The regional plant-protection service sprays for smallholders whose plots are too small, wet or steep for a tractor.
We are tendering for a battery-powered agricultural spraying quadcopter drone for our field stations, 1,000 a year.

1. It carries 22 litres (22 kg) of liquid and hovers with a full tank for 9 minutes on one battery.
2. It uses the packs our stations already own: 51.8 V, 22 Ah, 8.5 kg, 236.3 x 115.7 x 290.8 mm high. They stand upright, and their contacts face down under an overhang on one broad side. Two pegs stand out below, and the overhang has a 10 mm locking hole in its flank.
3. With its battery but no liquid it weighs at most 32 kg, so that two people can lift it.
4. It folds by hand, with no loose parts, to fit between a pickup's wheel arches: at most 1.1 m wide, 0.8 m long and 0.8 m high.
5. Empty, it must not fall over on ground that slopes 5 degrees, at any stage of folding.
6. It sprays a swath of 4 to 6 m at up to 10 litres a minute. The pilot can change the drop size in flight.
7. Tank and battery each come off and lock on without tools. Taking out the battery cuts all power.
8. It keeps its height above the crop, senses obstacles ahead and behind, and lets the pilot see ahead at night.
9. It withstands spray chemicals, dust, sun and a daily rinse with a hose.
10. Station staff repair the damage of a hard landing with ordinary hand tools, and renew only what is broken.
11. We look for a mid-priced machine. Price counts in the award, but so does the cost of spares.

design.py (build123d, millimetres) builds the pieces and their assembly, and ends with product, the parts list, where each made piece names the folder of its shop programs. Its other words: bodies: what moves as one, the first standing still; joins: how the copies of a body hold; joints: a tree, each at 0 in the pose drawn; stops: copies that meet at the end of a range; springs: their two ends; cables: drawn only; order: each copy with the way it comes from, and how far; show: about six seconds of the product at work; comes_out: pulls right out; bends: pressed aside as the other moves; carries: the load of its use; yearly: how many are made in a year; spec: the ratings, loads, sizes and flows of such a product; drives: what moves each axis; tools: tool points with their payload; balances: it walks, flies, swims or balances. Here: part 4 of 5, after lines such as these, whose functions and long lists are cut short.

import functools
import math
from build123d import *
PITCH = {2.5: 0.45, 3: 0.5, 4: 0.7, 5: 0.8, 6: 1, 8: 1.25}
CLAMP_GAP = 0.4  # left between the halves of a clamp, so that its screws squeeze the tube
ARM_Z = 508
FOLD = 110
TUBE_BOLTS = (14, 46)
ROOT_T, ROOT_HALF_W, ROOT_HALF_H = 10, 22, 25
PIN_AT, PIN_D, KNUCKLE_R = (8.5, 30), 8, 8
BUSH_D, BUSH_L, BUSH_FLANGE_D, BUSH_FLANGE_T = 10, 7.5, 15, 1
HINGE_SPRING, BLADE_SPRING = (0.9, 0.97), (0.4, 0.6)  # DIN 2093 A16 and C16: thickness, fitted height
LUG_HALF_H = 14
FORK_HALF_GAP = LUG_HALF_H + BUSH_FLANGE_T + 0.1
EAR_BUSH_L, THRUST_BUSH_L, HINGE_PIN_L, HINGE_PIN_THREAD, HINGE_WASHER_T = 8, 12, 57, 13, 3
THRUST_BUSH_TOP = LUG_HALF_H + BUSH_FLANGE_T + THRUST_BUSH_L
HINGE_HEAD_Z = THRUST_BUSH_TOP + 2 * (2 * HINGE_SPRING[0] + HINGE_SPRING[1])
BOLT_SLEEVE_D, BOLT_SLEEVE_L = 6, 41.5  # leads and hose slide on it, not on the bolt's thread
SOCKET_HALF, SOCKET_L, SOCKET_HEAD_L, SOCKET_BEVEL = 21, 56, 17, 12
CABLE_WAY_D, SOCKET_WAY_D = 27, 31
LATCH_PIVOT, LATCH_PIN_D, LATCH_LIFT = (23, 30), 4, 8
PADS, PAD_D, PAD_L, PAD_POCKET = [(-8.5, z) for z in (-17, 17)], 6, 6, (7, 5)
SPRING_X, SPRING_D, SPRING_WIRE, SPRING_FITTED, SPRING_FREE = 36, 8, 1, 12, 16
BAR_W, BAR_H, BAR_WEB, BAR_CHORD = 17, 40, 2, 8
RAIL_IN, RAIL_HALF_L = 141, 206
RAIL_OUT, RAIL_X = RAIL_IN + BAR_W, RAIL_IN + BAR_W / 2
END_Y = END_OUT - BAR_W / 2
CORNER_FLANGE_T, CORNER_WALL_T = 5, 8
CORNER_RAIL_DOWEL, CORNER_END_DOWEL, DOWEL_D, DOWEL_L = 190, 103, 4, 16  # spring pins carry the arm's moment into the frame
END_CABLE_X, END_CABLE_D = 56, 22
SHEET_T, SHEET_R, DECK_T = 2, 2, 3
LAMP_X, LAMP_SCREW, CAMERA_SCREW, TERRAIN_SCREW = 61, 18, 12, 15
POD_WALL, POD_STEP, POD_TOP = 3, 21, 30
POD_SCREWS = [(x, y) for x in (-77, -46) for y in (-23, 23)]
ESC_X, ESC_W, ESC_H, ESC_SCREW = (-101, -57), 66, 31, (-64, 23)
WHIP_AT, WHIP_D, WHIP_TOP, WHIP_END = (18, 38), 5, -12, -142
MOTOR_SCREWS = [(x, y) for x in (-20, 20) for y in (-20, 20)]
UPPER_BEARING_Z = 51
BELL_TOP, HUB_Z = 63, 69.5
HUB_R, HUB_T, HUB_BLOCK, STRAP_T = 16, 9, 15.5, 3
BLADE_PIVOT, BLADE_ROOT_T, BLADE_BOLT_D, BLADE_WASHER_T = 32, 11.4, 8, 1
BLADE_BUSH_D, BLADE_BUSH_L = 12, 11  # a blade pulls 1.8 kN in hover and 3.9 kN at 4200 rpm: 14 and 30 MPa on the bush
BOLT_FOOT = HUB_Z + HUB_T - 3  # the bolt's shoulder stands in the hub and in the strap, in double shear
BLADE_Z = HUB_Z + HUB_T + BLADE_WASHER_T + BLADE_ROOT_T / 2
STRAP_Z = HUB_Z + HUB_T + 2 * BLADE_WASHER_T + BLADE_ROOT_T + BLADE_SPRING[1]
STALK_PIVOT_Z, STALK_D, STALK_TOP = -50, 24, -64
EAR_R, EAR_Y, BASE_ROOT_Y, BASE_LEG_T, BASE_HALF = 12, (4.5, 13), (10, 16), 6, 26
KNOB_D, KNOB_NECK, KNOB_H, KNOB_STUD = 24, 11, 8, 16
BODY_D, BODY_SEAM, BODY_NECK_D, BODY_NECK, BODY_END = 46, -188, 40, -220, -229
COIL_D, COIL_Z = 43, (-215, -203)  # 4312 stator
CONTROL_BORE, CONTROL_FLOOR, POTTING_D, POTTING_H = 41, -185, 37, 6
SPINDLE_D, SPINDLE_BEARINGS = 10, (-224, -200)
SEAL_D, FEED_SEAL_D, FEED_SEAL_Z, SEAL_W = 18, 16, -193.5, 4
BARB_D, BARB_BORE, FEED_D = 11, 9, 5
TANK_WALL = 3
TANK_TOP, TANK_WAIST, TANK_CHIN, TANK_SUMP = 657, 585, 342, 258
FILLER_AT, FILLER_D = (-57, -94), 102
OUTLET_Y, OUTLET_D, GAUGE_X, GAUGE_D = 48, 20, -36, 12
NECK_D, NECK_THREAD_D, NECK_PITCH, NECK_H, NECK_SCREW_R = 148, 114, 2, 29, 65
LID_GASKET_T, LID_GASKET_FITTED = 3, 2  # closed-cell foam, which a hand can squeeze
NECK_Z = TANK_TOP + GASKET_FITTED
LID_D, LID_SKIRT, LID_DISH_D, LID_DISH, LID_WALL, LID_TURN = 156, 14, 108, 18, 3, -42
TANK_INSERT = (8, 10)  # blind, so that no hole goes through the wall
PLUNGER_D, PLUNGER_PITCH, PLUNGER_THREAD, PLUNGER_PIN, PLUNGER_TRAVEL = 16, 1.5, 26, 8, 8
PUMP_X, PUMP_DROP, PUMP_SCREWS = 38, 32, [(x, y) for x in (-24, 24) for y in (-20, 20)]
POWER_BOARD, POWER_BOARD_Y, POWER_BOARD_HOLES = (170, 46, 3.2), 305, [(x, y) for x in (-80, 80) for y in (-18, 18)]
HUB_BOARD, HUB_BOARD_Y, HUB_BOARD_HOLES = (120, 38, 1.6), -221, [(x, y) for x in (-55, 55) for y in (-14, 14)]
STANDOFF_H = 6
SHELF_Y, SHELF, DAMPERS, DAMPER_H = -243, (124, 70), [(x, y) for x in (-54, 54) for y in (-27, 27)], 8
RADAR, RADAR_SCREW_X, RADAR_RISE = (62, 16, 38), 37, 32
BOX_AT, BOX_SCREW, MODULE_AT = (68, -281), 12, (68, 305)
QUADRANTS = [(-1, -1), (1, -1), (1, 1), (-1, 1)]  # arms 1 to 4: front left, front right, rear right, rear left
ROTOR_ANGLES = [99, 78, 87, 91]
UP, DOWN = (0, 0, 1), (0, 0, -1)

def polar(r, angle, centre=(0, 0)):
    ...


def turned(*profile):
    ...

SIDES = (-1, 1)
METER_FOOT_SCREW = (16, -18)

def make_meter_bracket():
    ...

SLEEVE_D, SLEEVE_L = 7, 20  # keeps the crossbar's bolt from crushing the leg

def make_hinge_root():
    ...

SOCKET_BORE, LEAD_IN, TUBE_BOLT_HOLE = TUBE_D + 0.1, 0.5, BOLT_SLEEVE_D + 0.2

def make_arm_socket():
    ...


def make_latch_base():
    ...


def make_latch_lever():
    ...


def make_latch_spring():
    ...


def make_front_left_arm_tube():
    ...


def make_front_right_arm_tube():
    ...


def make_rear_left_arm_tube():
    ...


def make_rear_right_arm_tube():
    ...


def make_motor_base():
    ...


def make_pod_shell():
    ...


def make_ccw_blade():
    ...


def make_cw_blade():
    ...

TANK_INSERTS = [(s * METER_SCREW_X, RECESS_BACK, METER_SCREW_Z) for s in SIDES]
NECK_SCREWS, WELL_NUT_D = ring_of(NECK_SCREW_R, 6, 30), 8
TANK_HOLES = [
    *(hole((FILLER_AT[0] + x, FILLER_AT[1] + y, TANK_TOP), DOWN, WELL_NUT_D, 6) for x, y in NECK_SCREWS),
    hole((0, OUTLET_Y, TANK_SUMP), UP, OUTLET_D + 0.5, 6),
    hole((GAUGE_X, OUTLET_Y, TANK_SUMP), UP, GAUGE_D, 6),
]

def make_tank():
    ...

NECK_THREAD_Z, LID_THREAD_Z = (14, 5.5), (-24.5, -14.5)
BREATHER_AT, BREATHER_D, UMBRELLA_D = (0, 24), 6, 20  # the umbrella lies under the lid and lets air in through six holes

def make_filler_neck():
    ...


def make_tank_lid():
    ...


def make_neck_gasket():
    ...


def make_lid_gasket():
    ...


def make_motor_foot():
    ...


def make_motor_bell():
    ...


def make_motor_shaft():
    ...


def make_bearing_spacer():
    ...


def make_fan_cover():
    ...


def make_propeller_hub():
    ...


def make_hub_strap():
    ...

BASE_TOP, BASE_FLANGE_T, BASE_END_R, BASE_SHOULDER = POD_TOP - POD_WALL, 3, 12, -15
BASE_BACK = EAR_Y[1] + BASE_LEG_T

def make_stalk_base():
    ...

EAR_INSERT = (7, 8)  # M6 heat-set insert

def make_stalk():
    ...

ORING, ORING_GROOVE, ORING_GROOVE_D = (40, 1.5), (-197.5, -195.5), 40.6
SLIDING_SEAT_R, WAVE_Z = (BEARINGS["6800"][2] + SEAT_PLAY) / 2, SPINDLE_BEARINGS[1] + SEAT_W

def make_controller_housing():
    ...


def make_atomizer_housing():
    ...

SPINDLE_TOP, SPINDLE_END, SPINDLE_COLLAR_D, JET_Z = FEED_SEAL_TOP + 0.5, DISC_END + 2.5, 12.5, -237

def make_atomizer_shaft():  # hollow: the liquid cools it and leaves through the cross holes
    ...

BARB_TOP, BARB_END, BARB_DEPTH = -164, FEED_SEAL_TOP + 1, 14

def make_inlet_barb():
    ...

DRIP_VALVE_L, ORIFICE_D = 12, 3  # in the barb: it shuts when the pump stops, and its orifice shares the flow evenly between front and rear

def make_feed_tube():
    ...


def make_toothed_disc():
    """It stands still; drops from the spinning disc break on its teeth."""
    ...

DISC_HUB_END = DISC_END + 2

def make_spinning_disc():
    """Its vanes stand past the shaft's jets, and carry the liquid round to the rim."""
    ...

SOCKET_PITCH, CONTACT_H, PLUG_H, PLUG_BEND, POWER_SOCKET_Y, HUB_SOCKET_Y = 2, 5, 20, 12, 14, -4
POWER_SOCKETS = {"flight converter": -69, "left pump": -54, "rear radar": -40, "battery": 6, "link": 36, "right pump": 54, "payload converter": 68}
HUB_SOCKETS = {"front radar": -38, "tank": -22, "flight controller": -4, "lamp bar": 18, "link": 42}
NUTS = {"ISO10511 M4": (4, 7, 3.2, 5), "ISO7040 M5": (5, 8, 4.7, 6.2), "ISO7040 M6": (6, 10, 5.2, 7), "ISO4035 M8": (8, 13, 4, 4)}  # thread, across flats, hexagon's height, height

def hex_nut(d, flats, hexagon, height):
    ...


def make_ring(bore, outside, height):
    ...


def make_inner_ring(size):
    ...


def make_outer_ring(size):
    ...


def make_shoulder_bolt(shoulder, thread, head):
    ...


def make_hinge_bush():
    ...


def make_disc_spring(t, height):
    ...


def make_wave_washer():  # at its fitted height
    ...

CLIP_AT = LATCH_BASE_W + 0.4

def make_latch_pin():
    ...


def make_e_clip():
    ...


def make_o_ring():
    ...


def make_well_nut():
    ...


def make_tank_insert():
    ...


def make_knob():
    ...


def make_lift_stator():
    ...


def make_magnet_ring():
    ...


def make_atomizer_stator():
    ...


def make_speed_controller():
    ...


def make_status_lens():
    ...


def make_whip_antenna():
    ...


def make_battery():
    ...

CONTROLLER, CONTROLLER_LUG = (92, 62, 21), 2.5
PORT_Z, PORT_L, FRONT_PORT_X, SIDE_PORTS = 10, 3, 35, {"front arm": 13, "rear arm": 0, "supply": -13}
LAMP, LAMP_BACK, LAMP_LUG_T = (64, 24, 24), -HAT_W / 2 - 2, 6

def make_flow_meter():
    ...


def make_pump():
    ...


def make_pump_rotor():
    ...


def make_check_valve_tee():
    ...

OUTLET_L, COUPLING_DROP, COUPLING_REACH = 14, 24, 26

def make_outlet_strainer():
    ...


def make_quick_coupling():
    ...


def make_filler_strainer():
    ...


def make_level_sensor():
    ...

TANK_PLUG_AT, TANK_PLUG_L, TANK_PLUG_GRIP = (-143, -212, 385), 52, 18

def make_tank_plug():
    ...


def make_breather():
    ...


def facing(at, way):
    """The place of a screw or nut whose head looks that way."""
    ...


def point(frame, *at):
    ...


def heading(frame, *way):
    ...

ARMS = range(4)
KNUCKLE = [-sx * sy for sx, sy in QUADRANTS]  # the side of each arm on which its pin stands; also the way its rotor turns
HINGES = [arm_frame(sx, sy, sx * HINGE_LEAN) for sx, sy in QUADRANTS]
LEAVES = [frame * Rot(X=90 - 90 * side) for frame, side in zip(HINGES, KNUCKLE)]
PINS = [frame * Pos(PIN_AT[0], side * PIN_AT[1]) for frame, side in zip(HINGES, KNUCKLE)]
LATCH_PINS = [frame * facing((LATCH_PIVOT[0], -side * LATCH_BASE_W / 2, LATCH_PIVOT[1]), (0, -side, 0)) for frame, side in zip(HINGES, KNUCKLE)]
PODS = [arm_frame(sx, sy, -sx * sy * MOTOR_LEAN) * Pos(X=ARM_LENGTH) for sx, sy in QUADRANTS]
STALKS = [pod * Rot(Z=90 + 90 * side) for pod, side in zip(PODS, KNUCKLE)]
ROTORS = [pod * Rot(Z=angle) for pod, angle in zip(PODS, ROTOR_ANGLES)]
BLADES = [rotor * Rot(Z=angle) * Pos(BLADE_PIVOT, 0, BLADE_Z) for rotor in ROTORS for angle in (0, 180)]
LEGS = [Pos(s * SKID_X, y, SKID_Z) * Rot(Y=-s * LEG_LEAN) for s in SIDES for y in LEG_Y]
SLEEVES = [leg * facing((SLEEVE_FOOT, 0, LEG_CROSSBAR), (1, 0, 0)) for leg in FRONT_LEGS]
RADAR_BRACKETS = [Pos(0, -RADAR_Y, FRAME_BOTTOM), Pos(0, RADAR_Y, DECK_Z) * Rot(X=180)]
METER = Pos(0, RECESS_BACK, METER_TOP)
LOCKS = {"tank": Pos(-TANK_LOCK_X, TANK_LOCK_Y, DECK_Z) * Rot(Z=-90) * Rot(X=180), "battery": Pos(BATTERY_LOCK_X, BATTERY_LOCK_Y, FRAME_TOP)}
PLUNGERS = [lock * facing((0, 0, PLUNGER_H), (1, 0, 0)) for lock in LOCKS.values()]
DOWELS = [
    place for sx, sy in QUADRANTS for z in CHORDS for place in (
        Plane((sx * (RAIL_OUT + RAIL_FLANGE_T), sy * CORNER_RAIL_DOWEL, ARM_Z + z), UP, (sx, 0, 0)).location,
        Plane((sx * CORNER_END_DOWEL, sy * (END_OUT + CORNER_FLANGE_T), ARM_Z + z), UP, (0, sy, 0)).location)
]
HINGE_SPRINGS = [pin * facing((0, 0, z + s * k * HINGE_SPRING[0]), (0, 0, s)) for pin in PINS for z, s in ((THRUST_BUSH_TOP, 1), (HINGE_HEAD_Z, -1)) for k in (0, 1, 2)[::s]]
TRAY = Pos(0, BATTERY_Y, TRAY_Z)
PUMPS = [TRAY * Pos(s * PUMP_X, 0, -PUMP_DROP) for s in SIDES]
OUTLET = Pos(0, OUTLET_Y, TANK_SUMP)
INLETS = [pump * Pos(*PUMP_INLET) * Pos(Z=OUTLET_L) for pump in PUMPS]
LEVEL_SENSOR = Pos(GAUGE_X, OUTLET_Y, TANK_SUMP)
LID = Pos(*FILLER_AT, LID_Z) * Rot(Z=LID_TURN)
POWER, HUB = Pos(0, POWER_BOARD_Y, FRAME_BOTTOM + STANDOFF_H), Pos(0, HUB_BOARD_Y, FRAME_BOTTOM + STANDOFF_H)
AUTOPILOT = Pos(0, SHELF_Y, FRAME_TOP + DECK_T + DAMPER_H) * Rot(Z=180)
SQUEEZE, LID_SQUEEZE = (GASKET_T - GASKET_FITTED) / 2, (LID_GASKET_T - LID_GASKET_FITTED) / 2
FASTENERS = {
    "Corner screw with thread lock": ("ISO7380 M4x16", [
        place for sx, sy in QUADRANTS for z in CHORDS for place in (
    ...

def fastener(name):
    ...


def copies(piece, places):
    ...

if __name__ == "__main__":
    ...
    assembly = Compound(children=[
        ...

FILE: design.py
        TRAY * Pos(Z=SHEET_T) * make_battery(),  # Battery-1
        *copies(make_pump(), PUMPS),  # Pump
        *copies(make_pump_rotor(), PUMPS),  # Pump rotor
        *copies(make_check_valve_tee(), PUMPS),  # Check valve tee
        Pos() * make_tank(),  # Tank-1
        Pos(*FILLER_AT, TANK_TOP - SQUEEZE) * make_neck_gasket(),  # Neck gasket-1
        Pos(*FILLER_AT, NECK_Z) * make_filler_neck(),  # Filler neck-1
        Pos(*FILLER_AT, NECK_Z + LID_WALL) * make_filler_strainer(),  # Filler strainer-1
        LID * Pos(Z=LID_SQUEEZE - LID_GASKET_T) * make_lid_gasket(),  # Lid gasket-1
        LID * make_tank_lid(),  # Tank lid-1
        LID * Pos(*BREATHER_AT, -LID_DISH) * make_breather(),  # Breather-1
        OUTLET * make_outlet_strainer(),  # Outlet strainer-1
        OUTLET * Rot(X=180) * hex_nut(OUTLET_D, 27, 6, 6),  # Outlet nut-1
        *copies(make_quick_coupling(), [OUTLET, *INLETS]),  # Quick coupling
        LEVEL_SENSOR * make_level_sensor(),  # Level sensor-1
        *copies(make_well_nut(), [facing(h["at"], -Vector(h["along"])) for h in TANK_HOLES if h["d"] == WELL_NUT_D]),  # Well nut
        *copies(make_tank_insert(), [facing(at, (0, -1, 0)) for at in TANK_INSERTS]),  # Tank insert
        Pos(*TANK_PLUG_AT) * make_tank_plug(),  # Tank plug-1
        METER * make_meter_bracket(),  # Meter bracket-1
        METER * make_flow_meter(),  # Flow meter-1
        *copies(make_hinge_root(), LEAVES),  # Hinge root
        *copies(make_ring(CABLE_WAY_D - 2, CABLE_WAY_D - 0.1, ROOT_T + CORNER_WALL_T), [frame * Rot(Y=-90) for frame in HINGES]),  # Cable bush
        *copies(make_shoulder_bolt(HINGE_PIN_L, HINGE_PIN_THREAD, 4), [pin * Pos(Z=HINGE_HEAD_Z - HINGE_PIN_L) for pin in PINS]),  # Hinge pin
        *copies(make_ring(PIN_D + 0.02, BUSH_D, EAR_BUSH_L), [pin * Pos(Z=-FORK_HALF_GAP - LEAD_IN - EAR_BUSH_L) for pin in PINS]),  # Ear bush
        *copies(make_ring(PIN_D + 0.02, BUSH_D - 0.04, THRUST_BUSH_L), [pin * Pos(Z=THRUST_BUSH_TOP - THRUST_BUSH_L) for pin in PINS]),  # Thrust bush
        *copies(make_ring(6.4, 17, HINGE_WASHER_T), [pin * facing((0, 0, -ROOT_HALF_H), DOWN) for pin in PINS]),  # Hinge washer
        *copies(turned((0, 0), (PAD_D / 2, 0), (PAD_D / 2, PAD_L), (0, PAD_L)), [leaf * facing((-PAD_POCKET[1], *at), (1, 0, 0)) for leaf in LEAVES for at in PADS]),  # Hinge pad
        *copies(make_arm_socket(), LEAVES),  # Arm socket
        *copies(make_hinge_bush(), [pin * facing((0, 0, s * LUG_HALF_H), (0, 0, s)) for pin in PINS for s in SIDES]),  # Hinge bush
        *copies(make_disc_spring(*HINGE_SPRING), HINGE_SPRINGS),  # Hinge spring washer
        *copies(make_ring(5.2, BOLT_SLEEVE_D, BOLT_SLEEVE_L), [frame * Pos(x, 0, -SOCKET_HALF) for frame in HINGES for x in TUBE_BOLTS]),  # Bolt sleeve
        *copies(make_latch_base(), HINGES),  # Latch base
        *copies(make_latch_lever(), HINGES),  # Latch lever
        *copies(make_latch_spring(), [frame * Pos(SPRING_X, 0, SOCKET_HALF) for frame in HINGES]),  # Latch spring
        *copies(make_latch_pin(), LATCH_PINS),  # Latch pin
        *copies(make_e_clip(), [pin * Pos(Z=-CLIP_AT - 0.62) for pin in LATCH_PINS]),  # Latch clip
        HINGES[0] * make_front_left_arm_tube(),  # Front left arm tube-1
        HINGES[1] * make_front_right_arm_tube(),  # Front right arm tube-1
        HINGES[2] * make_rear_right_arm_tube(),  # Rear right arm tube-1
        HINGES[3] * make_rear_left_arm_tube(),  # Rear left arm tube-1
        *copies(make_motor_base(), PODS),  # Motor base
        *copies(make_ring(4, 5, -8), [pod * facing((x, y, CLAMP_GAP), DOWN) for pod in PODS for x, y in POD_SCREWS]),  # Pod insert
        *copies(make_ring(4.3, SLEEVE_D, POD_WALL), [pod * Pos(x, y, BASE_TOP) for pod in PODS for x, y in MOTOR_SCREWS]),  # Motor sleeve
        *copies(make_pod_shell(), PODS),  # Pod shell
        *copies(make_speed_controller(), PODS),  # Speed controller
        *copies(make_status_lens(), PODS),  # Status lens
        *copies(make_whip_antenna(), [pod * Pos(WHIP_AT[0], side * WHIP_AT[1]) for pod, side in zip(PODS[:2], KNUCKLE)]),  # Whip antenna
        *copies(make_motor_foot(), PODS),  # Motor foot
        *copies(make_lift_stator(), PODS),  # Lift stator
        *copies(make_outer_ring("6001"), [pod * Pos(Z=POD_TOP) for pod in PODS]),  # Lower bearing outer ring
        *copies(make_inner_ring("6001"), [pod * Pos(Z=POD_TOP) for pod in PODS]),  # Lower bearing inner ring
        *copies(make_outer_ring("6901"), [pod * Pos(Z=UPPER_BEARING_Z) for pod in PODS]),  # Upper bearing outer ring
        *copies(make_inner_ring("6901"), [pod * Pos(Z=UPPER_BEARING_Z) for pod in PODS]),  # Upper bearing inner ring
        *copies(make_bearing_spacer(), ROTORS),  # Bearing spacer
        *copies(make_motor_shaft(), ROTORS),  # Motor shaft
        *copies(make_ring(5.3, 15, 1.2), [rotor * Pos(Z=POD_TOP - 1.2) for rotor in ROTORS]),  # Shaft washer
        *copies(make_motor_bell(), ROTORS),  # Motor bell
        *copies(make_magnet_ring(), ROTORS),  # Lift rotor
        *copies(make_fan_cover(), ROTORS),  # Fan cover
        *copies(make_propeller_hub(), ROTORS),  # Propeller hub
        *copies(make_hub_strap(), [rotor * Pos(Z=STRAP_Z) for rotor in ROTORS]),  # Hub strap
        *copies(make_cw_blade(), [*BLADES[0:2], *BLADES[4:6]]),  # CW blade
        *copies(make_ccw_blade(), [*BLADES[2:4], *BLADES[6:8]]),  # CCW blade
        *copies(make_ring(BLADE_BOLT_D + 0.04, BLADE_BUSH_D, BLADE_BUSH_L), [blade * Pos(Z=-BLADE_BUSH_L / 2) for blade in BLADES]),  # Blade bush
        *copies(make_ring(8.4, 28, BLADE_WASHER_T), [blade * facing((0, 0, s * BLADE_ROOT_T / 2), (0, 0, s)) for blade in BLADES for s in SIDES]),  # Friction washer
        *copies(make_disc_spring(*BLADE_SPRING), [blade * facing((0, 0, STRAP_Z - BLADE_Z), DOWN) for blade in BLADES]),  # Blade spring washer
        *copies(make_shoulder_bolt(STRAP_Z + STRAP_T - BOLT_FOOT, BOLT_FOOT - HUB_Z, 4), [blade * Pos(Z=BOLT_FOOT - BLADE_Z) for blade in BLADES]),  # Pivot bolt
        *copies(make_stalk_base(), STALKS),  # Stalk base
        *copies(make_stalk(), STALKS),  # Stalk
        *copies(make_ring(6, EAR_INSERT[0], -EAR_INSERT[1]), [stalk * facing((0, EAR_Y[0], STALK_PIVOT_Z), (0, -1, 0)) for stalk in STALKS]),  # Stalk insert
        *copies(make_knob(), [stalk * facing((0, BASE_BACK, STALK_PIVOT_Z), (0, 1, 0)) for stalk in STALKS]),  # Knob
        *copies(make_controller_housing(), STALKS),  # Controller housing
        *copies(make_ring(15, POTTING_D, POTTING_H), [stalk * Pos(Z=CONTROL_FLOOR) for stalk in STALKS]),  # Atomizer controller
        *copies(make_inlet_barb(), STALKS),  # Inlet barb
        *copies(make_ring(ORIFICE_D, BARB_BORE, DRIP_VALVE_L), [stalk * Pos(Z=BARB_TOP - BARB_DEPTH) for stalk in STALKS]),  # Drip valve
        *copies(make_feed_tube(), STALKS),  # Feed tube
        *copies(make_o_ring(), [stalk * Pos(Z=sum(ORING_GROOVE) / 2) for stalk in STALKS]),  # Housing O-ring
        *copies(make_atomizer_housing(), STALKS),  # Atomizer housing
        *copies(make_atomizer_stator(), STALKS),  # Atomizer stator
        *copies(make_ring(SPINDLE_COLLAR_D + 0.06, 24, COIL_Z[1] - COIL_Z[0]), [stalk * Pos(Z=COIL_Z[0]) for stalk in STALKS]),  # Atomizer rotor
        *copies(make_outer_ring("6800"), [stalk * Pos(Z=z) for stalk in STALKS for z in SPINDLE_BEARINGS]),  # Spindle bearing outer ring
        *copies(make_inner_ring("6800"), [stalk * Pos(Z=z) for stalk in STALKS for z in SPINDLE_BEARINGS]),  # Spindle bearing inner ring
        *copies(make_wave_washer(), [stalk * Pos(Z=WAVE_Z) for stalk in STALKS]),  # Spindle wave washer
        *copies(make_ring(SPINDLE_D, SEAL_D, SEAL_W), [stalk * Pos(Z=BODY_END) for stalk in STALKS]),  # Shaft seal
        *copies(make_ring(SPINDLE_D, FEED_SEAL_D, SEAL_W), [stalk * Pos(Z=FEED_SEAL_Z) for stalk in STALKS]),  # Feed seal
        *copies(make_atomizer_shaft(), STALKS),  # Atomizer shaft
        *copies(make_toothed_disc(), STALKS),  # Toothed disc
        *copies(make_spinning_disc(), STALKS),  # Spinning disc
        *copies(make_ring(3.2, 12, 0.8), [stalk * Pos(Z=DISC_HUB_END - 0.8) for stalk in STALKS]),  # Disc washer
        *fastener("Corner screw with thread lock"),  # Corner screw with thread lock
        *fastener("Middle screw"),  # Middle screw
        *fastener("Root screw with thread lock"),  # Root screw with thread lock
        *fastener("Leg socket screw"),  # Leg socket screw
        *fastener("Leg bolt"),  # Leg bolt
        *fastener("Leg nut"),  # Leg nut
        *fastener("Tee bolt"),  # Tee bolt
        *fastener("Tee nut"),  # Tee nut
        *fastener("Crossbar bolt"),  # Crossbar bolt
        *fastener("Crossbar screw"),  # Crossbar screw
        *fastener("Lamp bracket screw"),  # Lamp bracket screw
        *fastener("Lamp screw"),  # Lamp screw
        *fastener("Terrain radar screw"),  # Terrain radar screw
        *fastener("Deck screw with thread lock"),  # Deck screw with thread lock
        *fastener("Tray screw with thread lock"),  # Tray screw with thread lock
        *fastener("Floor bolt"),  # Floor bolt
        *fastener("Floor nut"),  # Floor nut
        *fastener("Pump screw"),  # Pump screw
        *fastener("Shelf screw with thread lock"),  # Shelf screw with thread lock
        *fastener("Battery socket screw"),  # Battery socket screw
        *fastener("Battery lock screw"),  # Battery lock screw
        *fastener("Tank lock bolt"),  # Tank lock bolt
        *fastener("Tank lock nut"),  # Tank lock nut
        *fastener("Bracket bolt"),  # Bracket bolt
        *fastener("Bracket nut"),  # Bracket nut
        *fastener("Radar screw"),  # Radar screw
        *fastener("Module screw with thread lock"),  # Module screw with thread lock
        *fastener("Board screw"),  # Board screw
        *fastener("Power board screw"),  # Power board screw
        *fastener("Damper screw"),  # Damper screw
        *fastener("Cover screw"),  # Cover screw
        *fastener("Neck screw"),  # Neck screw
        *fastener("Meter screw"),  # Meter screw
        *fastener("Meter bracket screw"),  # Meter bracket screw
        *fastener("Antenna nut"),  # Antenna nut
        *fastener("Hinge nut"),  # Hinge nut
        *fastener("Tube bolt"),  # Tube bolt
        *fastener("Tube nut"),  # Tube nut
        *fastener("Pod screw"),  # Pod screw
        *fastener("Motor screw with thread lock"),  # Motor screw with thread lock
        *fastener("Controller screw"),  # Controller screw
        *fastener("Shaft screw with thread lock"),  # Shaft screw with thread lock
        *fastener("Fan screw with thread lock"),  # Fan screw with thread lock
        *fastener("Hub screw with thread lock"),  # Hub screw with thread lock
        *fastener("Stalk screw"),  # Stalk screw
        *fastener("Housing screw"),  # Housing screw
        *fastener("Toothed disc screw"),  # Toothed disc screw
        *fastener("Disc screw with thread lock"),  # Disc screw with thread lock
    ])

# ---------------------------------------------------------------- pieces

ANODISED, PAINTED, NYLON = "#3a3b3d anodised aluminium", "#3a3b3d paint", "#353638 plastic"
AL6061, AL7075, AL5052, A380, GF_NYLON = "aluminium 6061-T6", "aluminium 7075-T6", "aluminium 5052-H32", "aluminium A380", "PA6-GF30"


def thread(d, start, end, male=False, pitch=None):
    return {"male": male, "d": d, "pitch": pitch or PITCH[d], "from": list(start), "to": list(end)}


def made(material, finish, *names, **more):
    return {name: {"folder": name.lower().replace(" ", "_"), "material": material, "finish": finish, **more} for name in names}


def bought(what, material, finish, grams, *threads):
    return {"bought": what, "material": material, "finish": finish, "grams": grams, **({"threads": list(threads)} if threads else {})}


LIFT_MOTOR = "frameless brushless outrunner motor 88 x 20, 100 rpm/V, 58.8 V, 2000 W, 6 N m, sensorless"
SPRAY_MOTOR = "frameless brushless inrunner motor 43 x 12, 58.8 V, 300 W, 0.19 N m, sensorless"
SPEED_CONTROLLER = "sealed FOC speed controller 14S, 120 A, PWM input, fused 10 A outlet, plug-in leads, with status light"
PLUNGER = "index plunger M16x1.5, pin 8, travel 8, with rest position"
PUMP = "brushless diaphragm pump with motor and driver, 58.8 V, 30 W, 8 L/min"
BOX_THREADS = [thread(3, (s * BOX_SCREW, 0, 0), (s * BOX_SCREW, 0, 6)) for s in SIDES]

PIECES = {
    **made(AL6061, ANODISED, "Side rail", "End member", "Middle member", "Left corner", "Right corner", "Leg socket", "Front leg", "Rear leg", "Skid", "Crossbar", "Crossbar end",
           "Latch base", "Hub strap", "Plunger angle"),
    **made(AL6061, "#56585b anodised aluminium", "Controller housing", "Atomizer housing"),
    **made(AL7075, ANODISED, "Hinge root", "Arm socket", "Propeller hub", "Stalk base", "Front left arm tube", "Front right arm tube", "Rear left arm tube", "Rear right arm tube"),
    **made(AL5052, ANODISED, "Nose deck", "Tail deck", "Avionics shelf", "Battery cheek", "Battery floor", "Radar bracket", "Lamp bracket"),
    **made(AL5052, "#77797c anodised aluminium", "Meter bracket"),
    **made(A380, PAINTED, "Motor foot", "Motor bell", "Latch lever"),
    **made("stainless steel 303", "stainless steel", "Motor shaft", "Bearing spacer"),
    **made("stainless steel 316", "stainless steel", "Atomizer shaft", "Inlet barb", "Feed tube"),
    **made("stainless spring steel 301", "stainless steel", "Latch spring"),
    **made(GF_NYLON, NYLON, "Tee half", "Motor base", "Fan cover", "Stalk"),
    **made(GF_NYLON, "#4a4947 plastic", "Pod shell"),
    **made(GF_NYLON, "#4d4e50 plastic", "CW blade", "CCW blade"),
    **made("acetal (POM)", NYLON, "Toothed disc", "Spinning disc"),
    **made("ASA", "#2ea7ff plastic", "Canopy", "Tail cover"),
    **made("HDPE", "#e4e4e6 plastic", "Tank"),
    **made("PP", "#4a4b4d plastic", "Filler neck", threads=[thread(NECK_THREAD_D, *((0, 0, z) for z in NECK_THREAD_Z), False, NECK_PITCH)]),
    **made("PP", NYLON, "Tank lid", threads=[thread(NECK_THREAD_D, *((0, 0, z) for z in LID_THREAD_Z), True, NECK_PITCH)]),
    **made("foam", "white foam", "Neck gasket", "Lid gasket"),
    **made("FR4", "green", "Power board", "Hub board"),
    **{name: {"bought": size, "finish": "stainless steel"} for name, (size, places) in FASTENERS.items()},
    **{f"{name} bearing {ring} ring": {"bought": f"BEARING {size}"} for name, size in (("Lower", "6001"), ("Upper", "6901"), ("Spindle", "6800")) for ring in ("inner", "outer")},
    "Pod insert": {"bought": "INSERT M4x8"},
    "Stalk insert": {"bought": "INSERT M6x8"},
    "Latch clip": {"bought": "DIN6799 3.2", "finish": "stainless steel"},
    "Housing O-ring": {"bought": "ORING 40x1.5"},
    "Latch pin": bought("grooved clevis pin 4 x 33", "stainless steel", "stainless steel", 3.7),
    "Hinge pin": bought("shoulder screw 8 x 57, thread M6 13 long, low head, 17-4 PH", "stainless steel", "stainless steel", 28, thread(6, (0, 0, 0), (0, 0, -HINGE_PIN_THREAD), True)),
    "Pivot bolt": bought("shoulder screw 8 x 20, M6, low head, 17-4 PH, thread lock", "stainless steel", "stainless steel", 12.5, thread(6, (0, 0, 0), (0, 0, HUB_Z - BOLT_FOOT), True)),
    "Hinge bush": bought("flanged plain bush 8 x 10 x 7.5, flange 15", "phosphor bronze", "bronze", 2.5),
    "Ear bush": bought("plain bush 8 x 10 x 8", "phosphor bronze", "bronze", 2),
    "Thrust bush": bought("plain bush 8 x 10 x 12, sliding fit outside", "phosphor bronze", "bronze", 3),
    "Blade bush": bought("plain bush 8 x 12 x 11", "phosphor bronze", "bronze", 6),
    "Hinge washer": bought("thick washer M6, 6.4 x 17 x 3, DIN 7349", "stainless steel", "stainless steel", 4.6),
    "Hinge pad": bought("rubber buffer 6 x 6, 90 Shore A", "rubber EPDM", "black rubber", 0.2),
    "Bolt sleeve": bought("spacer sleeve 5.2 x 6 x 41.5", "stainless steel", "stainless steel", 2.3),
    "Corner dowel": bought("slotted spring pin ISO 8752 4 x 16, heavy duty, 11.24 kN", "stainless steel 420", "stainless steel", 0.9),
    "Plunger body": bought(PLUNGER, "stainless steel", "stainless steel", 35, thread(PLUNGER_D, (0, 0, 0), (0, 0, -PLUNGER_THREAD), True, PLUNGER_PITCH)),
    "Plunger pin": bought(PLUNGER, "stainless steel pin with a PA6 knob", "black plastic", 35),
    "Socket bush": bought("flanged rubber mounting bush 8 x 5.5 with steel sleeve for M4", "rubber CR", "black rubber", 0.8),
    "Tank insert": bought("blind knurled heat-set insert M4, 8 x 10, for polyethylene", "brass", "brass", 3, thread(4, (0, 0, 0), (0, 0, 1 - TANK_INSERT[1]))),
    "Tank plug": bought("sealed in-line plug and socket, 4 pins, 11 x 52", "PA6", "#6a6b6d plastic", 9),
    "Drip valve": bought("cartridge check valve 9 x 12, opens at 0.15 bar, orifice 3, FKM seal", "acetal (POM)", "white plastic", 1),
    "Hinge spring washer": bought("disc spring washer 8.2 x 16 x 0.9, free height 1.25, DIN 2093 A", "stainless spring steel 301", "stainless steel", 1),
    "Blade spring washer": bought("disc spring washer 8.2 x 16 x 0.4, free height 0.9, DIN 2093 C", "stainless spring steel 301", "stainless steel", 0.5),
    "Spindle wave washer": {**bought("wave spring washer for bearing 626, 18.6 x 15.3 x 0.25, 25 N", "spring steel", "bright steel", 0.17), "flexible": True},  # for a 19 seat; free height 1.9
    "Friction washer": bought("ptfe washer 8.4 x 28 x 1", "PTFE", "dark grey plastic", 1.2),
    "Leg sleeve": bought("spacer sleeve 4.3 x 7 x 20", "aluminium", "aluminium", 1.3),
    "Motor sleeve": bought("spacer sleeve 4.3 x 7 x 3", "aluminium", "aluminium", 0.2),
    "Edge guard": bought("nylon edge strip 8 x 0.8, cut to length", "PA6", "black plastic", 0.5),
    "Frame bush": bought("nylon cable bush 20 x 22 x 17", "PA6", "black plastic", 1.2),
    "Cable bush": bought("nylon cable bush 25 x 27 x 18", "PA6", "black plastic", 1.7),
    "Shaft washer": bought("large washer M5, 5.3 x 15 x 1.2, ISO 7093", "stainless steel", "stainless steel", 1.5),
    "Disc washer": bought("large washer M3, 3.2 x 12 x 0.8", "stainless steel", "stainless steel", 0.7),
    "Shaft seal": bought("rotary shaft seal 10 x 18 x 4, FKM", "rubber FKM", "black rubber", 1.6),
    "Feed seal": bought("rotary shaft seal 10 x 16 x 4, FKM", "rubber FKM", "black rubber", 1.2),
    "Knob": bought("knurled knob 24 with long neck and stainless stud M6 x 16, nylon patch", "PA6", "black plastic", 9, thread(6, (0, 0, -BASE_LEG_T), (0, 0, -KNOB_STUD), True)),
    "Standoff": bought("hexagon standoff M3 x 6, male and female", "stainless steel", "stainless steel", 1.2, thread(3, (0, 0, 0), (0, 0, -4), True), thread(3, (0, 0, STANDOFF_H), (0, 0, 0.8))),
    "Damper": bought("silicone buffer 10 x 8, M3 stud and thread", "silicone", "black rubber", 2, thread(3, (0, 0, 0), (0, 0, -4), True), thread(3, (0, 0, DAMPER_H), (0, 0, DAMPER_H - 4.5))),
    "Camera buffer": bought("rubber buffer 12 x 12, adhesive on both ends", "rubber EPDM", "black rubber", 1.4),  # keeps the lamp bracket from ringing with the rotors
    "Grommet": bought("rubber grommet 13 x 16 x 3", "rubber EPDM", "black rubber", 1),
    "Cable clip": bought("nylon cable clip for 22 tube", "PA6", "black plastic", 1.5),
    "Skid foot": bought("rubber ferrule for 22 tube, 34 x 20", "rubber EPDM", "black rubber", 14),
    "Well nut": bought("closed well nut M4, neoprene", "rubber CR", "black rubber", 2, thread(4, (0, 0, -TANK_WALL), (0, 0, -10.5))),
    "Breather": bought("umbrella breather valve 20, FKM", "rubber FKM", "black rubber", 1),
    "Filler strainer": bought("filler basket strainer 100 x 70, stainless mesh", "PP", "grey plastic", 35),
    "Outlet strainer": bought("tank outlet M20 x 1.5 with seal, shut-off valve and mesh strainer", "PP", "black plastic", 18, thread(OUTLET_D, (0, 0, 0), (0, 0, -OUTLET_L), True, 1.5)),
    "Outlet nut": bought("bulkhead nut M20 x 1.5", "PP", "black plastic", 2, thread(OUTLET_D, (0, 0, 0), (0, 0, 6), False, 1.5)),
    "Quick coupling": bought("plug-in elbow 12 with shut-off valve and hose barb 11", "acetal (POM)", "black plastic", 9),
    "Check valve tee": bought("plug-in check valve 12 with two hose barbs 11", "acetal (POM)", "black plastic", 20),
    "Lift stator": bought(LIFT_MOTOR, "laminated silicon steel and copper", "copper", 660),
    "Lift rotor": bought(LIFT_MOTOR, "steel ring with neodymium magnets", "#4c4d4f paint", 215),
    "Atomizer stator": bought(SPRAY_MOTOR, "laminated silicon steel and copper", "copper", 105),
    "Atomizer rotor": bought(SPRAY_MOTOR, "steel ring with neodymium magnets", "nickel", 30),
    "Atomizer controller": bought("potted FOC motor controller 40 to 80 V, 10 A, PWM input", "epoxy", "black plastic", 14),
    "Speed controller": bought(SPEED_CONTROLLER, "aluminium", "#2c2d2f paint", 210, *(thread(3, (ESC_SCREW[0], s * ESC_SCREW[1], POD_STEP), (ESC_SCREW[0], s * ESC_SCREW[1], POD_STEP + 7)) for s in SIDES)),
    "Status lens": bought(SPEED_CONTROLLER, "PC", "white plastic", 3),
    "Pump": bought(PUMP, "PP", "black plastic", 320, *(thread(4, (x, y, PUMP_DROP), (x, y, PUMP_DROP - 6)) for x, y in PUMP_SCREWS)),
    "Pump rotor": bought(PUMP, "aluminium", "black paint", 70),
    "Battery": bought("lithium battery pack in a hard case, 14S 51.8 V 22 Ah, IP65, with protection, main fuse and thermistor", "PC-ABS", "dark grey plastic", 8500),
    "Battery socket": bought("anti-spark battery socket 60 V 300 A with CAN contacts", "PA6-GF30 V0", "orange plastic", 45),
    "Flight controller": bought("sealed flight controller 12 V 6 W with membrane vent, two supply inputs, eight PWM outputs, inertial sensors, compass and barometer", "aluminium", "aluminium", 180),
    "Radio": bought("sealed control and video radio 12 V 4 W", "aluminium", "black paint", 35, *BOX_THREADS),
    "Satellite receiver": bought("sealed dual-antenna RTK receiver 12 V 2 W", "aluminium", "black paint", 35, *BOX_THREADS),
    "Power module": bought("sealed DC converter 60 V to 12 V 5 A, fused", "aluminium", "aluminium", 45, *BOX_THREADS),
    "Obstacle radar": bought("obstacle radar 77 GHz, 12 V 2.5 W, CAN", "PBT", "black plastic", 70, *(thread(3, (s * RADAR_SCREW_X, 0, 0), (s * RADAR_SCREW_X, 0, 5)) for s in SIDES)),
    "Terrain radar": bought("terrain radar 24 GHz, 12 V 2 W, CAN", "PBT", "#b4b5b7 plastic", 110, *(thread(4, (s * TERRAIN_SCREW, 0, 0), (s * TERRAIN_SCREW, 0, -9)) for s in SIDES)),
    "Floodlight": bought("sealed LED floodlight 12 V 5 W", "aluminium", "white paint", 60, *(thread(3, (s * LAMP_SCREW, 0, 0), (s * LAMP_SCREW, 0, -LAMP_LUG_T)) for s in SIDES)),
    "Camera": bought("sealed pilot camera 12 V 2 W", "aluminium", "aluminium", 55, *(thread(3, (s * CAMERA_SCREW, 0, 0), (s * CAMERA_SCREW, 0, -LAMP_LUG_T)) for s in SIDES)),
    "Flow meter": bought("two-channel ultrasonic flow meter 12 V 1 W, CAN", "PP", "#2e2f31 plastic", 160, *(thread(4, (s * METER_FOOT_SCREW[0], METER_FOOT_SCREW[1], 0), (s * METER_FOOT_SCREW[0], METER_FOOT_SCREW[1], -8)) for s in SIDES)),
    "Level sensor": bought("ultrasonic level sensor 12 V with push-in sealing sleeve", "PBT", "black plastic", 12),
    "Satellite antenna": bought("helical RTK antenna 24 x 33, M8 stud", "ASA", "#48494b plastic", 22, thread(8, (0, 0, 0), (0, 0, -10), True)),
    "Whip antenna": bought("whip antenna 2.4 GHz, 5 x 130", "PC", "#6a6b6d plastic", 6),
}

# ---------------------------------------------------------------- bodies, joins and joints

PER_ARM = {
    **{name: len(places) // 4 for name, (size, places) in FASTENERS.items()},
    "Hinge bush": 2, "Hinge spring washer": 6, "Pod insert": 4, "Motor sleeve": 4, "Friction washer": 4, "Blade spring washer": 2,
    "Hinge pad": 2, "Bolt sleeve": 2, "Blade bush": 2, "Pivot bolt": 2, "Spindle bearing outer ring": 2, "Spindle bearing inner ring": 2,
}
ARM_TUBES = ["Front left arm tube-1", "Front right arm tube-1", "Rear right arm tube-1", "Rear left arm tube-1"]
ARM_BLADES = [[f"{'CCW' if KNUCKLE[i] > 0 else 'CW'} blade-{i // 2 * 2 + k}" for k in (1, 2)] for i in ARMS]


def of(i, *names):
    """The copies of these pieces that belong to one arm."""
    return [f"{name}-{i * PER_ARM.get(name, 1) + k + 1}" for name in names for k in range(PER_ARM.get(name, 1))]


def numbered(name, count):
    return [f"{name}-{k + 1}" for k in range(count)]


def arm_bodies(i):
    n = i + 1
    return {
        f"arm {n}": [ARM_TUBES[i], *(of(i, "Whip antenna") if i < 2 else []), *of(
            i, "Arm socket", "Hinge bush", "Bolt sleeve", "Latch base", "Latch spring", "Latch pin", "Latch clip", "Tube bolt", "Tube nut", "Motor base", "Pod insert", "Pod shell", "Pod screw", "Speed controller",
            "Status lens", "Controller screw", "Motor foot", "Lift stator", "Lower bearing outer ring", "Upper bearing outer ring", "Motor sleeve", "Motor screw with thread lock", "Stalk base")],
        f"latch {n}": of(i, "Latch lever"),
        f"rotor {n}": of(i, "Motor bell", "Lift rotor", "Motor shaft", "Bearing spacer", "Lower bearing inner ring", "Upper bearing inner ring", "Shaft washer", "Shaft screw with thread lock", "Fan cover", "Fan screw with thread lock",
                         "Propeller hub", "Hub strap", "Hub screw with thread lock", "Friction washer", "Blade spring washer", "Pivot bolt"),
        **{f"blade {n}{end}": [blade, bush] for end, blade, bush in zip("ab", ARM_BLADES[i], of(i, "Blade bush"))},
        f"stalk {n}": of(i, "Stalk", "Stalk insert", "Stalk screw", "Controller housing", "Atomizer controller", "Inlet barb", "Drip valve", "Feed tube", "Housing O-ring", "Housing screw", "Atomizer housing",
                         "Atomizer stator", "Spindle bearing outer ring", "Spindle wave washer", "Shaft seal", "Feed seal", "Toothed disc", "Toothed disc screw"),
        f"knob {n}": of(i, "Knob"),
        f"disc {n}": of(i, "Atomizer shaft", "Atomizer rotor", "Spindle bearing inner ring", "Spinning disc", "Disc washer", "Disc screw with thread lock"),
    }


def arm_joins(i):
    outer, inner = of(i, "Spindle bearing outer ring"), of(i, "Spindle bearing inner ring")
    pairs = {
        "press": [("Lower bearing outer ring", "Motor foot"), ("Upper bearing outer ring", "Motor foot"), ("Lower bearing inner ring", "Motor shaft"), ("Upper bearing inner ring", "Motor shaft"),
                  ("Motor shaft", "Motor bell"), ("Feed seal", "Controller housing"), ("Shaft seal", "Atomizer housing"), ("Stalk insert", "Stalk"), ("Hinge bush", "Arm socket"), ("Pod insert", "Motor base"),
                  ("Ear bush", "Hinge root"), ("Drip valve", "Inlet barb")],
        "glue": [("Lift stator", "Motor foot"), ("Lift rotor", "Motor bell"), ("Atomizer stator", "Atomizer housing"), ("Atomizer rotor", "Atomizer shaft"), ("Feed tube", "Inlet barb"),
                 ("Inlet barb", "Controller housing"), ("Atomizer controller", "Controller housing"), ("Cable bush", "Hinge root"), ("Hinge pad", "Hinge root"), *([("Whip antenna", "Pod shell")] if i < 2 else [])],
    }
    return [
        *([copy, *of(i, seat), how] for how, some in pairs.items() for piece, seat in some for copy in of(i, piece)),
        *([ring, seat, "press"] for ring, seat in zip(outer[:1] + inner, of(i, "Atomizer housing", "Atomizer shaft", "Atomizer shaft"))),
        *([bush, blade, "press"] for bush, blade in zip(of(i, "Blade bush"), ARM_BLADES[i])),
        [ARM_TUBES[i], *of(i, "Arm socket"), "glue"],
    ]


BLADE_STOWED, BLADE_FOLD = 88, (-93.5, 95.8)  # of an anticlockwise blade, until its shank meets the hub
ROTORS_STOWED = [stowed - angle for stowed, angle in zip((90, 90, 86, 94), ROTOR_ANGLES)]
PASSING = (60, 60, 78, 78)  # the rear arms lead, so that their motors pass under the front tubes
STALK_TILT, STALK_LIFT = (-79.8, 15.6), 1  # until the stalk meets the pod's opening, inboard and outboard


def handed(span, way):
    return sorted(way * v for v in span)


def arm_joints(i):
    n, side, hinge, pod, stalk = i + 1, KNUCKLE[i], HINGES[i], PODS[i], STALKS[i]
    pivot, up = point(stalk, 0, EAR_Y[1], STALK_PIVOT_Z), heading(pod, *UP)
    return [
        {"name": f"arm fold {n}", "type": "hinge", "on": "frame", "moves": f"arm {n}", "at": point(PINS[i]), "axis": heading(hinge, 0, 0, side), "range": [0, FOLD],
         "after": {f"latch {n}": LATCH_LIFT, f"rotor {n}": ROTORS_STOWED[i], f"blade fold {n}a": BLADE_STOWED, f"blade fold {n}b": -BLADE_STOWED}, "holds_by": of(i, "Hinge bush", "Thrust bush")[-2:]},
        {"name": f"latch {n}", "type": "hinge", "on": f"arm {n}", "moves": f"latch {n}", "at": point(hinge, LATCH_PIVOT[0], 0, LATCH_PIVOT[1]), "axis": heading(hinge, 0, 1, 0), "range": [0, LATCH_LIFT]},
        {"name": f"rotor {n}", "type": "hinge", "on": f"arm {n}", "moves": f"rotor {n}", "at": point(pod, 0, 0, UPPER_BEARING_Z), "axis": up},
        *({"name": f"blade fold {n}{end}", "type": "hinge", "on": f"rotor {n}", "moves": f"blade {n}{end}", "at": point(BLADES[2 * i + k]), "axis": up, "range": handed(BLADE_FOLD, side),
           "holds_by": [of(i, "Friction washer")[2 * k + 1], ARM_BLADES[i][k]]} for k, end in enumerate("ab")),
        {"name": f"stalk {n}", "type": "turn-slide", "on": f"arm {n}", "moves": f"stalk {n}", "at": pivot, "axis": heading(stalk, 0, -1, 0), "range": {"slide": [0, STALK_LIFT], "turn": handed(STALK_TILT, -side)},
         "after": {f"knob {n}": 360, f"stalk {n}.slide": STALK_LIFT}, "holds_by": of(i, "Stalk base", "Stalk")},
        {"name": f"knob {n}", "type": "screw", "on": f"stalk {n}", "moves": f"knob {n}", "at": pivot, "axis": heading(stalk, 0, 1, 0), "pitch": PITCH[6], "range": [0, 13 * 360], "comes_out": True},
        {"name": f"atomizer {n}", "type": "hinge", "on": f"stalk {n}", "moves": f"disc {n}", "at": point(pod, 0, 0, COIL_Z[0]), "axis": up},
    ]


def arm_stops(i):
    n, side = i + 1, KNUCKLE[i]
    return [
        *({"joint": f"arm fold {n}", "at": angle, "between": of(i, "Arm socket", "Hinge root")} for angle in (0, FOLD)),
        {"joint": f"latch {n}", "at": 0, "between": of(i, "Latch lever", "Hinge root")},
        {"joint": f"latch {n}", "at": LATCH_LIFT, "between": of(i, "Latch lever", "Latch base")},
        *({"joint": f"blade fold {n}{end}", "at": angle, "between": [blade, *of(i, "Propeller hub")]} for end, blade in zip("ab", ARM_BLADES[i]) for angle in handed(BLADE_FOLD, side)),
        *({"joint": f"stalk {n}.turn", "at": angle, "between": of(i, "Stalk", "Pod shell")} for angle in handed(STALK_TILT, -side)),
        {"joint": f"stalk {n}.slide", "at": 0, "between": of(i, "Stalk", "Stalk base")},
        {"joint": f"stalk {n}.slide", "at": STALK_LIFT, "between": of(i, "Knob", "Stalk base")},
    ]


# ---------------------------------------------------------------- order of assembly


def put(names, way=None, travel=60, frame=Pos()):
    step = {"put": [names] if isinstance(names, str) else names}
    return {**step, "from": heading(frame, *way), "travel": travel} if way else step


def group(name, steps, way, travel, frame=Pos()):
    return [{"group": name, "steps": steps}, put("@" + name, way, travel, frame)]


def fasten(name, only=None):
    size, places = FASTENERS[name]
    return driven(name, places, 12 if size in NUTS else float(size.split("x")[1]) + (40 if name == "Pod screw" else 3), only)


def driven(name, places, travel, only=None):
    """Steps that drive copies along their axes; those that point one way go in together."""
    ways = {}
    for copy, place in zip(numbered(name, len(places)), places):
        if only is None or copy in only:
            ways.setdefault(tuple(heading(place, *UP)), []).append(copy)
    return [put(names, way, travel) for way, names in ways.items()]


def arm_order(i):
    n, hinge, pod, stalk = i + 1, HINGES[i], PODS[i], STALKS[i]
    fit = lambda name, way=None, travel=60, frame=pod: put(of(i, name), way, travel, frame)
    screw = lambda name: fasten(name, of(i, name))
    spindle_bearings = [list(rings) for rings in zip(of(i, "Spindle bearing outer ring"), of(i, "Spindle bearing inner ring"))]
    bell = [fit("Motor bell"), fit("Motor shaft", UP), fit("Lift rotor", DOWN), fit("Fan cover", UP), *screw("Fan screw with thread lock")]
    motor = [
        fit("Motor foot"), put(of(i, "Upper bearing outer ring", "Upper bearing inner ring"), DOWN, 40, pod), fit("Bearing spacer", DOWN),
        put(of(i, "Lower bearing outer ring", "Lower bearing inner ring"), DOWN, 40, pod), fit("Lift stator", UP), *group(f"bell {n}", bell, UP, 60, pod), fit("Shaft washer", DOWN), *screw("Shaft screw with thread lock"),
    ]
    drive = [
        fit("Motor base"), fit("Pod insert", DOWN), fit("Motor sleeve", UP), *group(f"motor {n}", motor, UP, 40, pod), fit("Stalk base", DOWN), *screw("Motor screw with thread lock"),
        put(of(i, "Speed controller", "Status lens"), UP, 60, pod), *screw("Controller screw"),
    ]
    head = [fit("Controller housing"), fit("Inlet barb", UP), fit("Feed tube", DOWN), fit("Drip valve", UP), fit("Atomizer controller", UP), fit("Feed seal", DOWN),
            fit("Spindle wave washer", DOWN), fit("Housing O-ring", DOWN)]
    spindle = [fit("Atomizer shaft"), fit("Atomizer rotor", UP), put(spindle_bearings[1], UP, 60, pod)]
    atomizer = [
        fit("Atomizer housing"), put(spindle_bearings[0], UP, 60, pod), fit("Atomizer stator", UP), *group(f"spindle {n}", spindle, UP, 80, pod), fit("Shaft seal", DOWN),
        *group(f"atomizer head {n}", head, UP, 70, pod), *screw("Housing screw"), fit("Toothed disc", DOWN), *screw("Toothed disc screw"), fit("Spinning disc", DOWN), fit("Disc washer", DOWN), *screw("Disc screw with thread lock"),
        *group(f"stalk and insert {n}", [fit("Stalk"), fit("Stalk insert", (0, -1, 0), 20, stalk)], UP, 40, pod), *screw("Stalk screw"),
    ]
    arm = [
        fit("Arm socket"), *(put(ring, (0, 0, s), 30, hinge) for ring, s in zip(of(i, "Hinge bush"), SIDES)), put(ARM_TUBES[i], (1, 0, 0), 70, hinge), fit("Bolt sleeve", UP, 50, hinge),
        fit("Latch base", UP, 30, hinge), *screw("Tube bolt"), *screw("Tube nut"), fit("Latch spring", UP, 30, hinge),
        *group(f"drive {n}", drive, UP, 100, pod), *group(f"shell {n}", [fit("Pod shell"), *([fit("Whip antenna", UP, 130)] if i < 2 else [])], DOWN, 90, pod), *screw("Pod screw"),
        {"group": f"atomizer {n}", "steps": atomizer}, {"put": [f"@atomizer {n}"], "path": [heading(stalk, 0, -STALK_LIFT, 0), heading(stalk, 0, 0, -100)]}, fit("Knob", (0, 1, 0), 50, stalk),
    ]
    washers = of(i, "Friction washer")
    blades = [step for end, blade, bush in zip("ab", ARM_BLADES[i], of(i, "Blade bush")) for step in group(f"bushed blade {n}{end}", [put(blade), put(bush, UP, 20, pod)], UP, 30, pod)]
    propeller = [fit("Propeller hub"), put(washers[::2], UP, 20, pod), *blades, put(washers[1::2], UP, 30, pod), fit("Blade spring washer", UP), fit("Hub strap", UP), fit("Pivot bolt", UP)]
    return [
        fit("Ear bush", DOWN, 20, hinge), fit("Hinge pad", (1, 0, 0), 20, hinge), *group(f"whole arm {n}", arm, (1, 0, 0), 60, hinge),
        *(put(ring, UP, 20, hinge) for ring in of(i, "Thrust bush", "Hinge spring washer")), fit("Hinge pin", UP, 75, hinge), fit("Hinge washer", DOWN, 15, hinge), *screw("Hinge nut"),
        {**fit("Latch lever", UP, 30, hinge), "turn": {"at": point(LATCH_PINS[i]), "axis": heading(hinge, 0, 1, 0), "angle": LATCH_LIFT}},
        fit("Latch pin", UP, 40, LATCH_PINS[i]), fit("Latch clip", (-1, 0, 0), 8, LATCH_PINS[i]),
        *group(f"propeller {n}", propeller, UP, 40, pod), *screw("Hub screw with thread lock"),
    ]


def gear_order(k):
    """One side's skid with its two legs."""
    frame, legs = LEGS[2 * k], [f"Front leg-{k + 1}", f"Rear leg-{k + 1}"]
    halves = numbered("Tee half", 8)[4 * k : 4 * k + 4]
    steps = [put(f"Skid-{k + 1}"), put(f"Skid foot-{k + 1}", (0, 1, 0), 30), put(halves[::2], (-1, 0, 0), 30, frame), put(legs, (1, 0, 0), 30, frame), put(halves[1::2], (1, 0, 0), 30, frame)]
    steps += [step for name in ("Tee bolt", "Tee nut") for step in fasten(name, numbered(name, 8)[4 * k : 4 * k + 4])]
    steps += [put("Cable clip-1", UP, 180, frame)] if k else []
    return group(f"skid frame {k + 1}", steps, DOWN, 50, frame)


CORNERS = ["Left corner-1", "Right corner-1", "Right corner-2", "Left corner-2"]
LAMP_BAR_ORDER = [put("Lamp bracket-1"), put([*numbered("Floodlight", 2), "Camera-1"], DOWN), *fasten("Lamp screw"), put("Camera buffer-1", DOWN)]
CROSSBAR_ORDER = [
    put("Crossbar-1"), put("Crossbar end-1", (-1, 0, 0)), put("Crossbar end-2", (1, 0, 0)), *fasten("Crossbar screw"), put("Terrain radar-1", DOWN), *fasten("Terrain radar screw"),
    *group("lamp bar", LAMP_BAR_ORDER, UP, 40), *fasten("Lamp bracket screw"),
]
TANK_ORDER = [
    put("Tank-1"), put(numbered("Tank insert", 2), (0, -1, 0)),
    {"put": ["Outlet strainer-1"], "path": [[0, 0, 200], [FILLER_AT[0], FILLER_AT[1] - OUTLET_Y, 0], [0, 0, 250]]}, put("Outlet nut-1", DOWN), put(["Quick coupling-1", "Level sensor-1"], DOWN),
    put(numbered("Well nut", 6), UP),
    *group("flow meter", [put("Flow meter-1"), put("Meter bracket-1", UP), *fasten("Meter screw")], (0, -1, 0), 60), *fasten("Meter bracket screw"),
    put("Neck gasket-1", UP), put("Filler neck-1", UP), *fasten("Neck screw"), put("Filler strainer-1", UP, 110),
    *group("lid", [put("Tank lid-1"), put("Lid gasket-1", DOWN), put("Breather-1", DOWN)], UP, 40),
]
ORDER = [
    put("Middle member-1"), put("Side rail-1", (-1, 0, 0)), put("Side rail-2", (1, 0, 0)), *fasten("Middle screw"),
    *(put(corner, (sx, 0, 0)) for corner, (sx, sy) in zip(CORNERS, QUADRANTS)), put(numbered("End member", 2), UP), *fasten("Corner screw with thread lock"), *driven("Corner dowel", DOWELS, DOWEL_L + 3),
    *(put([*numbered("Edge guard", 4)[k::2], *numbered("Frame bush", 4)[2 * k : 2 * k + 2]], (0, end, 0), 18) for k, end in enumerate(SIDES)),
    *(put(of(i, "Hinge root"), (1, 0, 0), 40, HINGES[i]) for i in ARMS), *fasten("Root screw with thread lock"), *(put(of(i, "Cable bush"), (1, 0, 0), 40, HINGES[i]) for i in ARMS),
    put(numbered("Leg socket", 4), DOWN), *fasten("Leg socket screw"),
    *gear_order(0), *gear_order(1), *fasten("Leg bolt"), *fasten("Leg nut"), *group("crossbar", CROSSBAR_ORDER, DOWN, 300),
    *(put(f"Leg sleeve-{k + 1}", UP, 30, sleeve) for k, sleeve in enumerate(SLEEVES)), *fasten("Crossbar bolt"),
    *group("battery tray", [put("Battery floor-1"), put("Battery cheek-1", (-1, 0, 0)), put("Battery cheek-2", (1, 0, 0)), *fasten("Floor bolt"), *fasten("Floor nut")], UP, 280),
    *fasten("Tray screw with thread lock"), *(put([f"Pump-{n}", f"Pump rotor-{n}"], DOWN) for n in (1, 2)), *fasten("Pump screw"), put(numbered("Check valve tee", 2), (0, 1, 0)), put(numbered("Quick coupling", 3)[1:], DOWN),
    *({"put": [name], "path": [[0, 0, -20], [0, 200 * end, 0]]} for name, end in zip(("Nose deck-1", "Tail deck-1"), SIDES)), *fasten("Deck screw with thread lock"), put(numbered("Grommet", 4), DOWN),
    *(step for k, way in enumerate((UP, DOWN)) for step in group(f"radar {k + 1}", [
        put(f"Radar bracket-{k + 1}"), put(f"Obstacle radar-{k + 1}", (0, -1, 0), 30, RADAR_BRACKETS[k]), *fasten("Radar screw", numbered("Radar screw", 4)[2 * k : 2 * k + 2])], way, 60)),
    *fasten("Bracket bolt"), *fasten("Bracket nut"), put(["Radio-1", "Satellite receiver-1"], UP), put(numbered("Power module", 2), DOWN), *fasten("Module screw with thread lock"),
    *driven("Plunger angle", LOCKS.values(), 20), *fasten("Tank lock bolt"), *fasten("Tank lock nut"), *fasten("Battery lock screw"),
    put(numbered("Standoff", 8), UP), put(["Power board-1", "Hub board-1"], UP), *fasten("Board screw"), *fasten("Power board screw"),
    put(["Avionics shelf-1", "Battery socket-1"], UP), *fasten("Shelf screw with thread lock"),
    put(numbered("Socket bush", 2), UP, 10), *fasten("Battery socket screw"), put(numbered("Damper", 4), UP), put("Flight controller-1", UP), *fasten("Damper screw"),
    *(step for i in ARMS for step in arm_order(i)),
    *group("canopy", [put("Canopy-1"), put(numbered("Satellite antenna", 2), UP), *fasten("Antenna nut")], UP, 120), put("Tail cover-1", UP), *fasten("Cover screw"),
    *(put([f"Plunger body-{k + 1}", f"Plunger pin-{k + 1}"], UP, 40, place) for k, place in enumerate(PLUNGERS)), {"group": "tank", "steps": TANK_ORDER},
    *({**put(load, UP, 420), "aside": {f"Plunger pin-{k + 1}": heading(PLUNGERS[k], 0, 0, PLUNGER_TRAVEL)}} for k, load in enumerate(("@tank", "Battery-1"))), put("Tank plug-1", (0, -1, 0)),
]

# ---------------------------------------------------------------- cables and hoses

# Each hose hangs in a bight behind the battery, with 120 mm to spare for the fold. Lugs, grommets and frame bushes are sealed with silicone after wiring
# Hoses are 9 x 12 with an ear clamp at each barb, and leads wear braided sleeves in the arms; neither clamps nor sleeves are drawn
SLACK_X, SLACK_R, SLACK_PITCH, SLACK_TURNS = 85, 12.5, 75, 4  # they give 66 mm or more, and the fold takes up to 60
HOSE, RED, BLACK, SIGNAL, COAX = (12, "#303133 rubber"), (5, "red rubber"), (5, "black rubber"), (4, "#77797c rubber"), (2, "black rubber")
PHASE = (4.5, "black rubber")
RIGHT, LEFT, AFT, AHEAD = (1, 0, 0), (-1, 0, 0), (0, 1, 0), (0, -1, 0)
OUT, IN = RIGHT, LEFT  # along an arm


def via(*places, body="frame", frame=Pos()):
    """Places (x, y, z, direction) that a cable passes."""
    return [[body, point(frame, *at), heading(frame, *Vector(way).normalized())] for *at, way in places]


def beside(s, *places):
    """Places given for the right side, on side s."""
    return via(*((s * x, y, z, (s * way[0], *way[1:])) for x, y, z, way in places))


def backward(run):
    return [[body, at, [-v for v in way]] for body, at, way in reversed(run)]


def cable(kind, *runs):
    return {"d": kind[0], "finish": kind[1], "through": [place for run in runs for place in run]}


def board_plug(board, at, way):
    """The cores rise from their contacts, turn over on top of the plug and leave that way."""
    over = Vector(at) + Vector(*way[:2]).normalized() * PLUG_BEND + Vector(0, 0, PLUG_H)
    return via((*at[:2], at[2] + CONTACT_H, UP), (*over, way), frame=board)


def hub_plug(name, way):
    return board_plug(HUB, (HUB_SOCKETS[name], HUB_SOCKET_Y, HUB_BOARD[2]), way)


def power_plug(name, way):
    return board_plug(POWER, (POWER_SOCKETS[name], POWER_SOCKET_Y, POWER_BOARD[2]), way)


def side_port(name, s):
    """Out of the flight controller's side."""
    return via((-s * (CONTROLLER[0] / 2 + PORT_L), SIDE_PORTS[name], PORT_Z, (-s, 0, 0)), frame=AUTOPILOT)


def through_rail(s, across, up):
    return beside(s, *((RAIL_X + across, y, ARM_Z + up, AHEAD) for y in (RAIL_HALF_L, -RAIL_HALF_L)))


def through_end_member(s, end, across, up):
    return beside(s, *((END_CABLE_X + across, end * END_Y + y, ARM_Z + up, AHEAD) for y in (BAR_W / 2, -BAR_W / 2)))


def slack_coil(side, start):
    """Loose turns round the hose, which pay out as the arm folds."""
    for k in range(4 * SLACK_TURNS + 1):
        y, z = polar(SLACK_R, start - 90 * k)
        twist = 2 * math.pi / SLACK_PITCH * (0 < k < 4 * SLACK_TURNS)
        yield SLACK_X + SLACK_PITCH * k / 4, side * y, z, (1, side * twist * z, -twist * y)
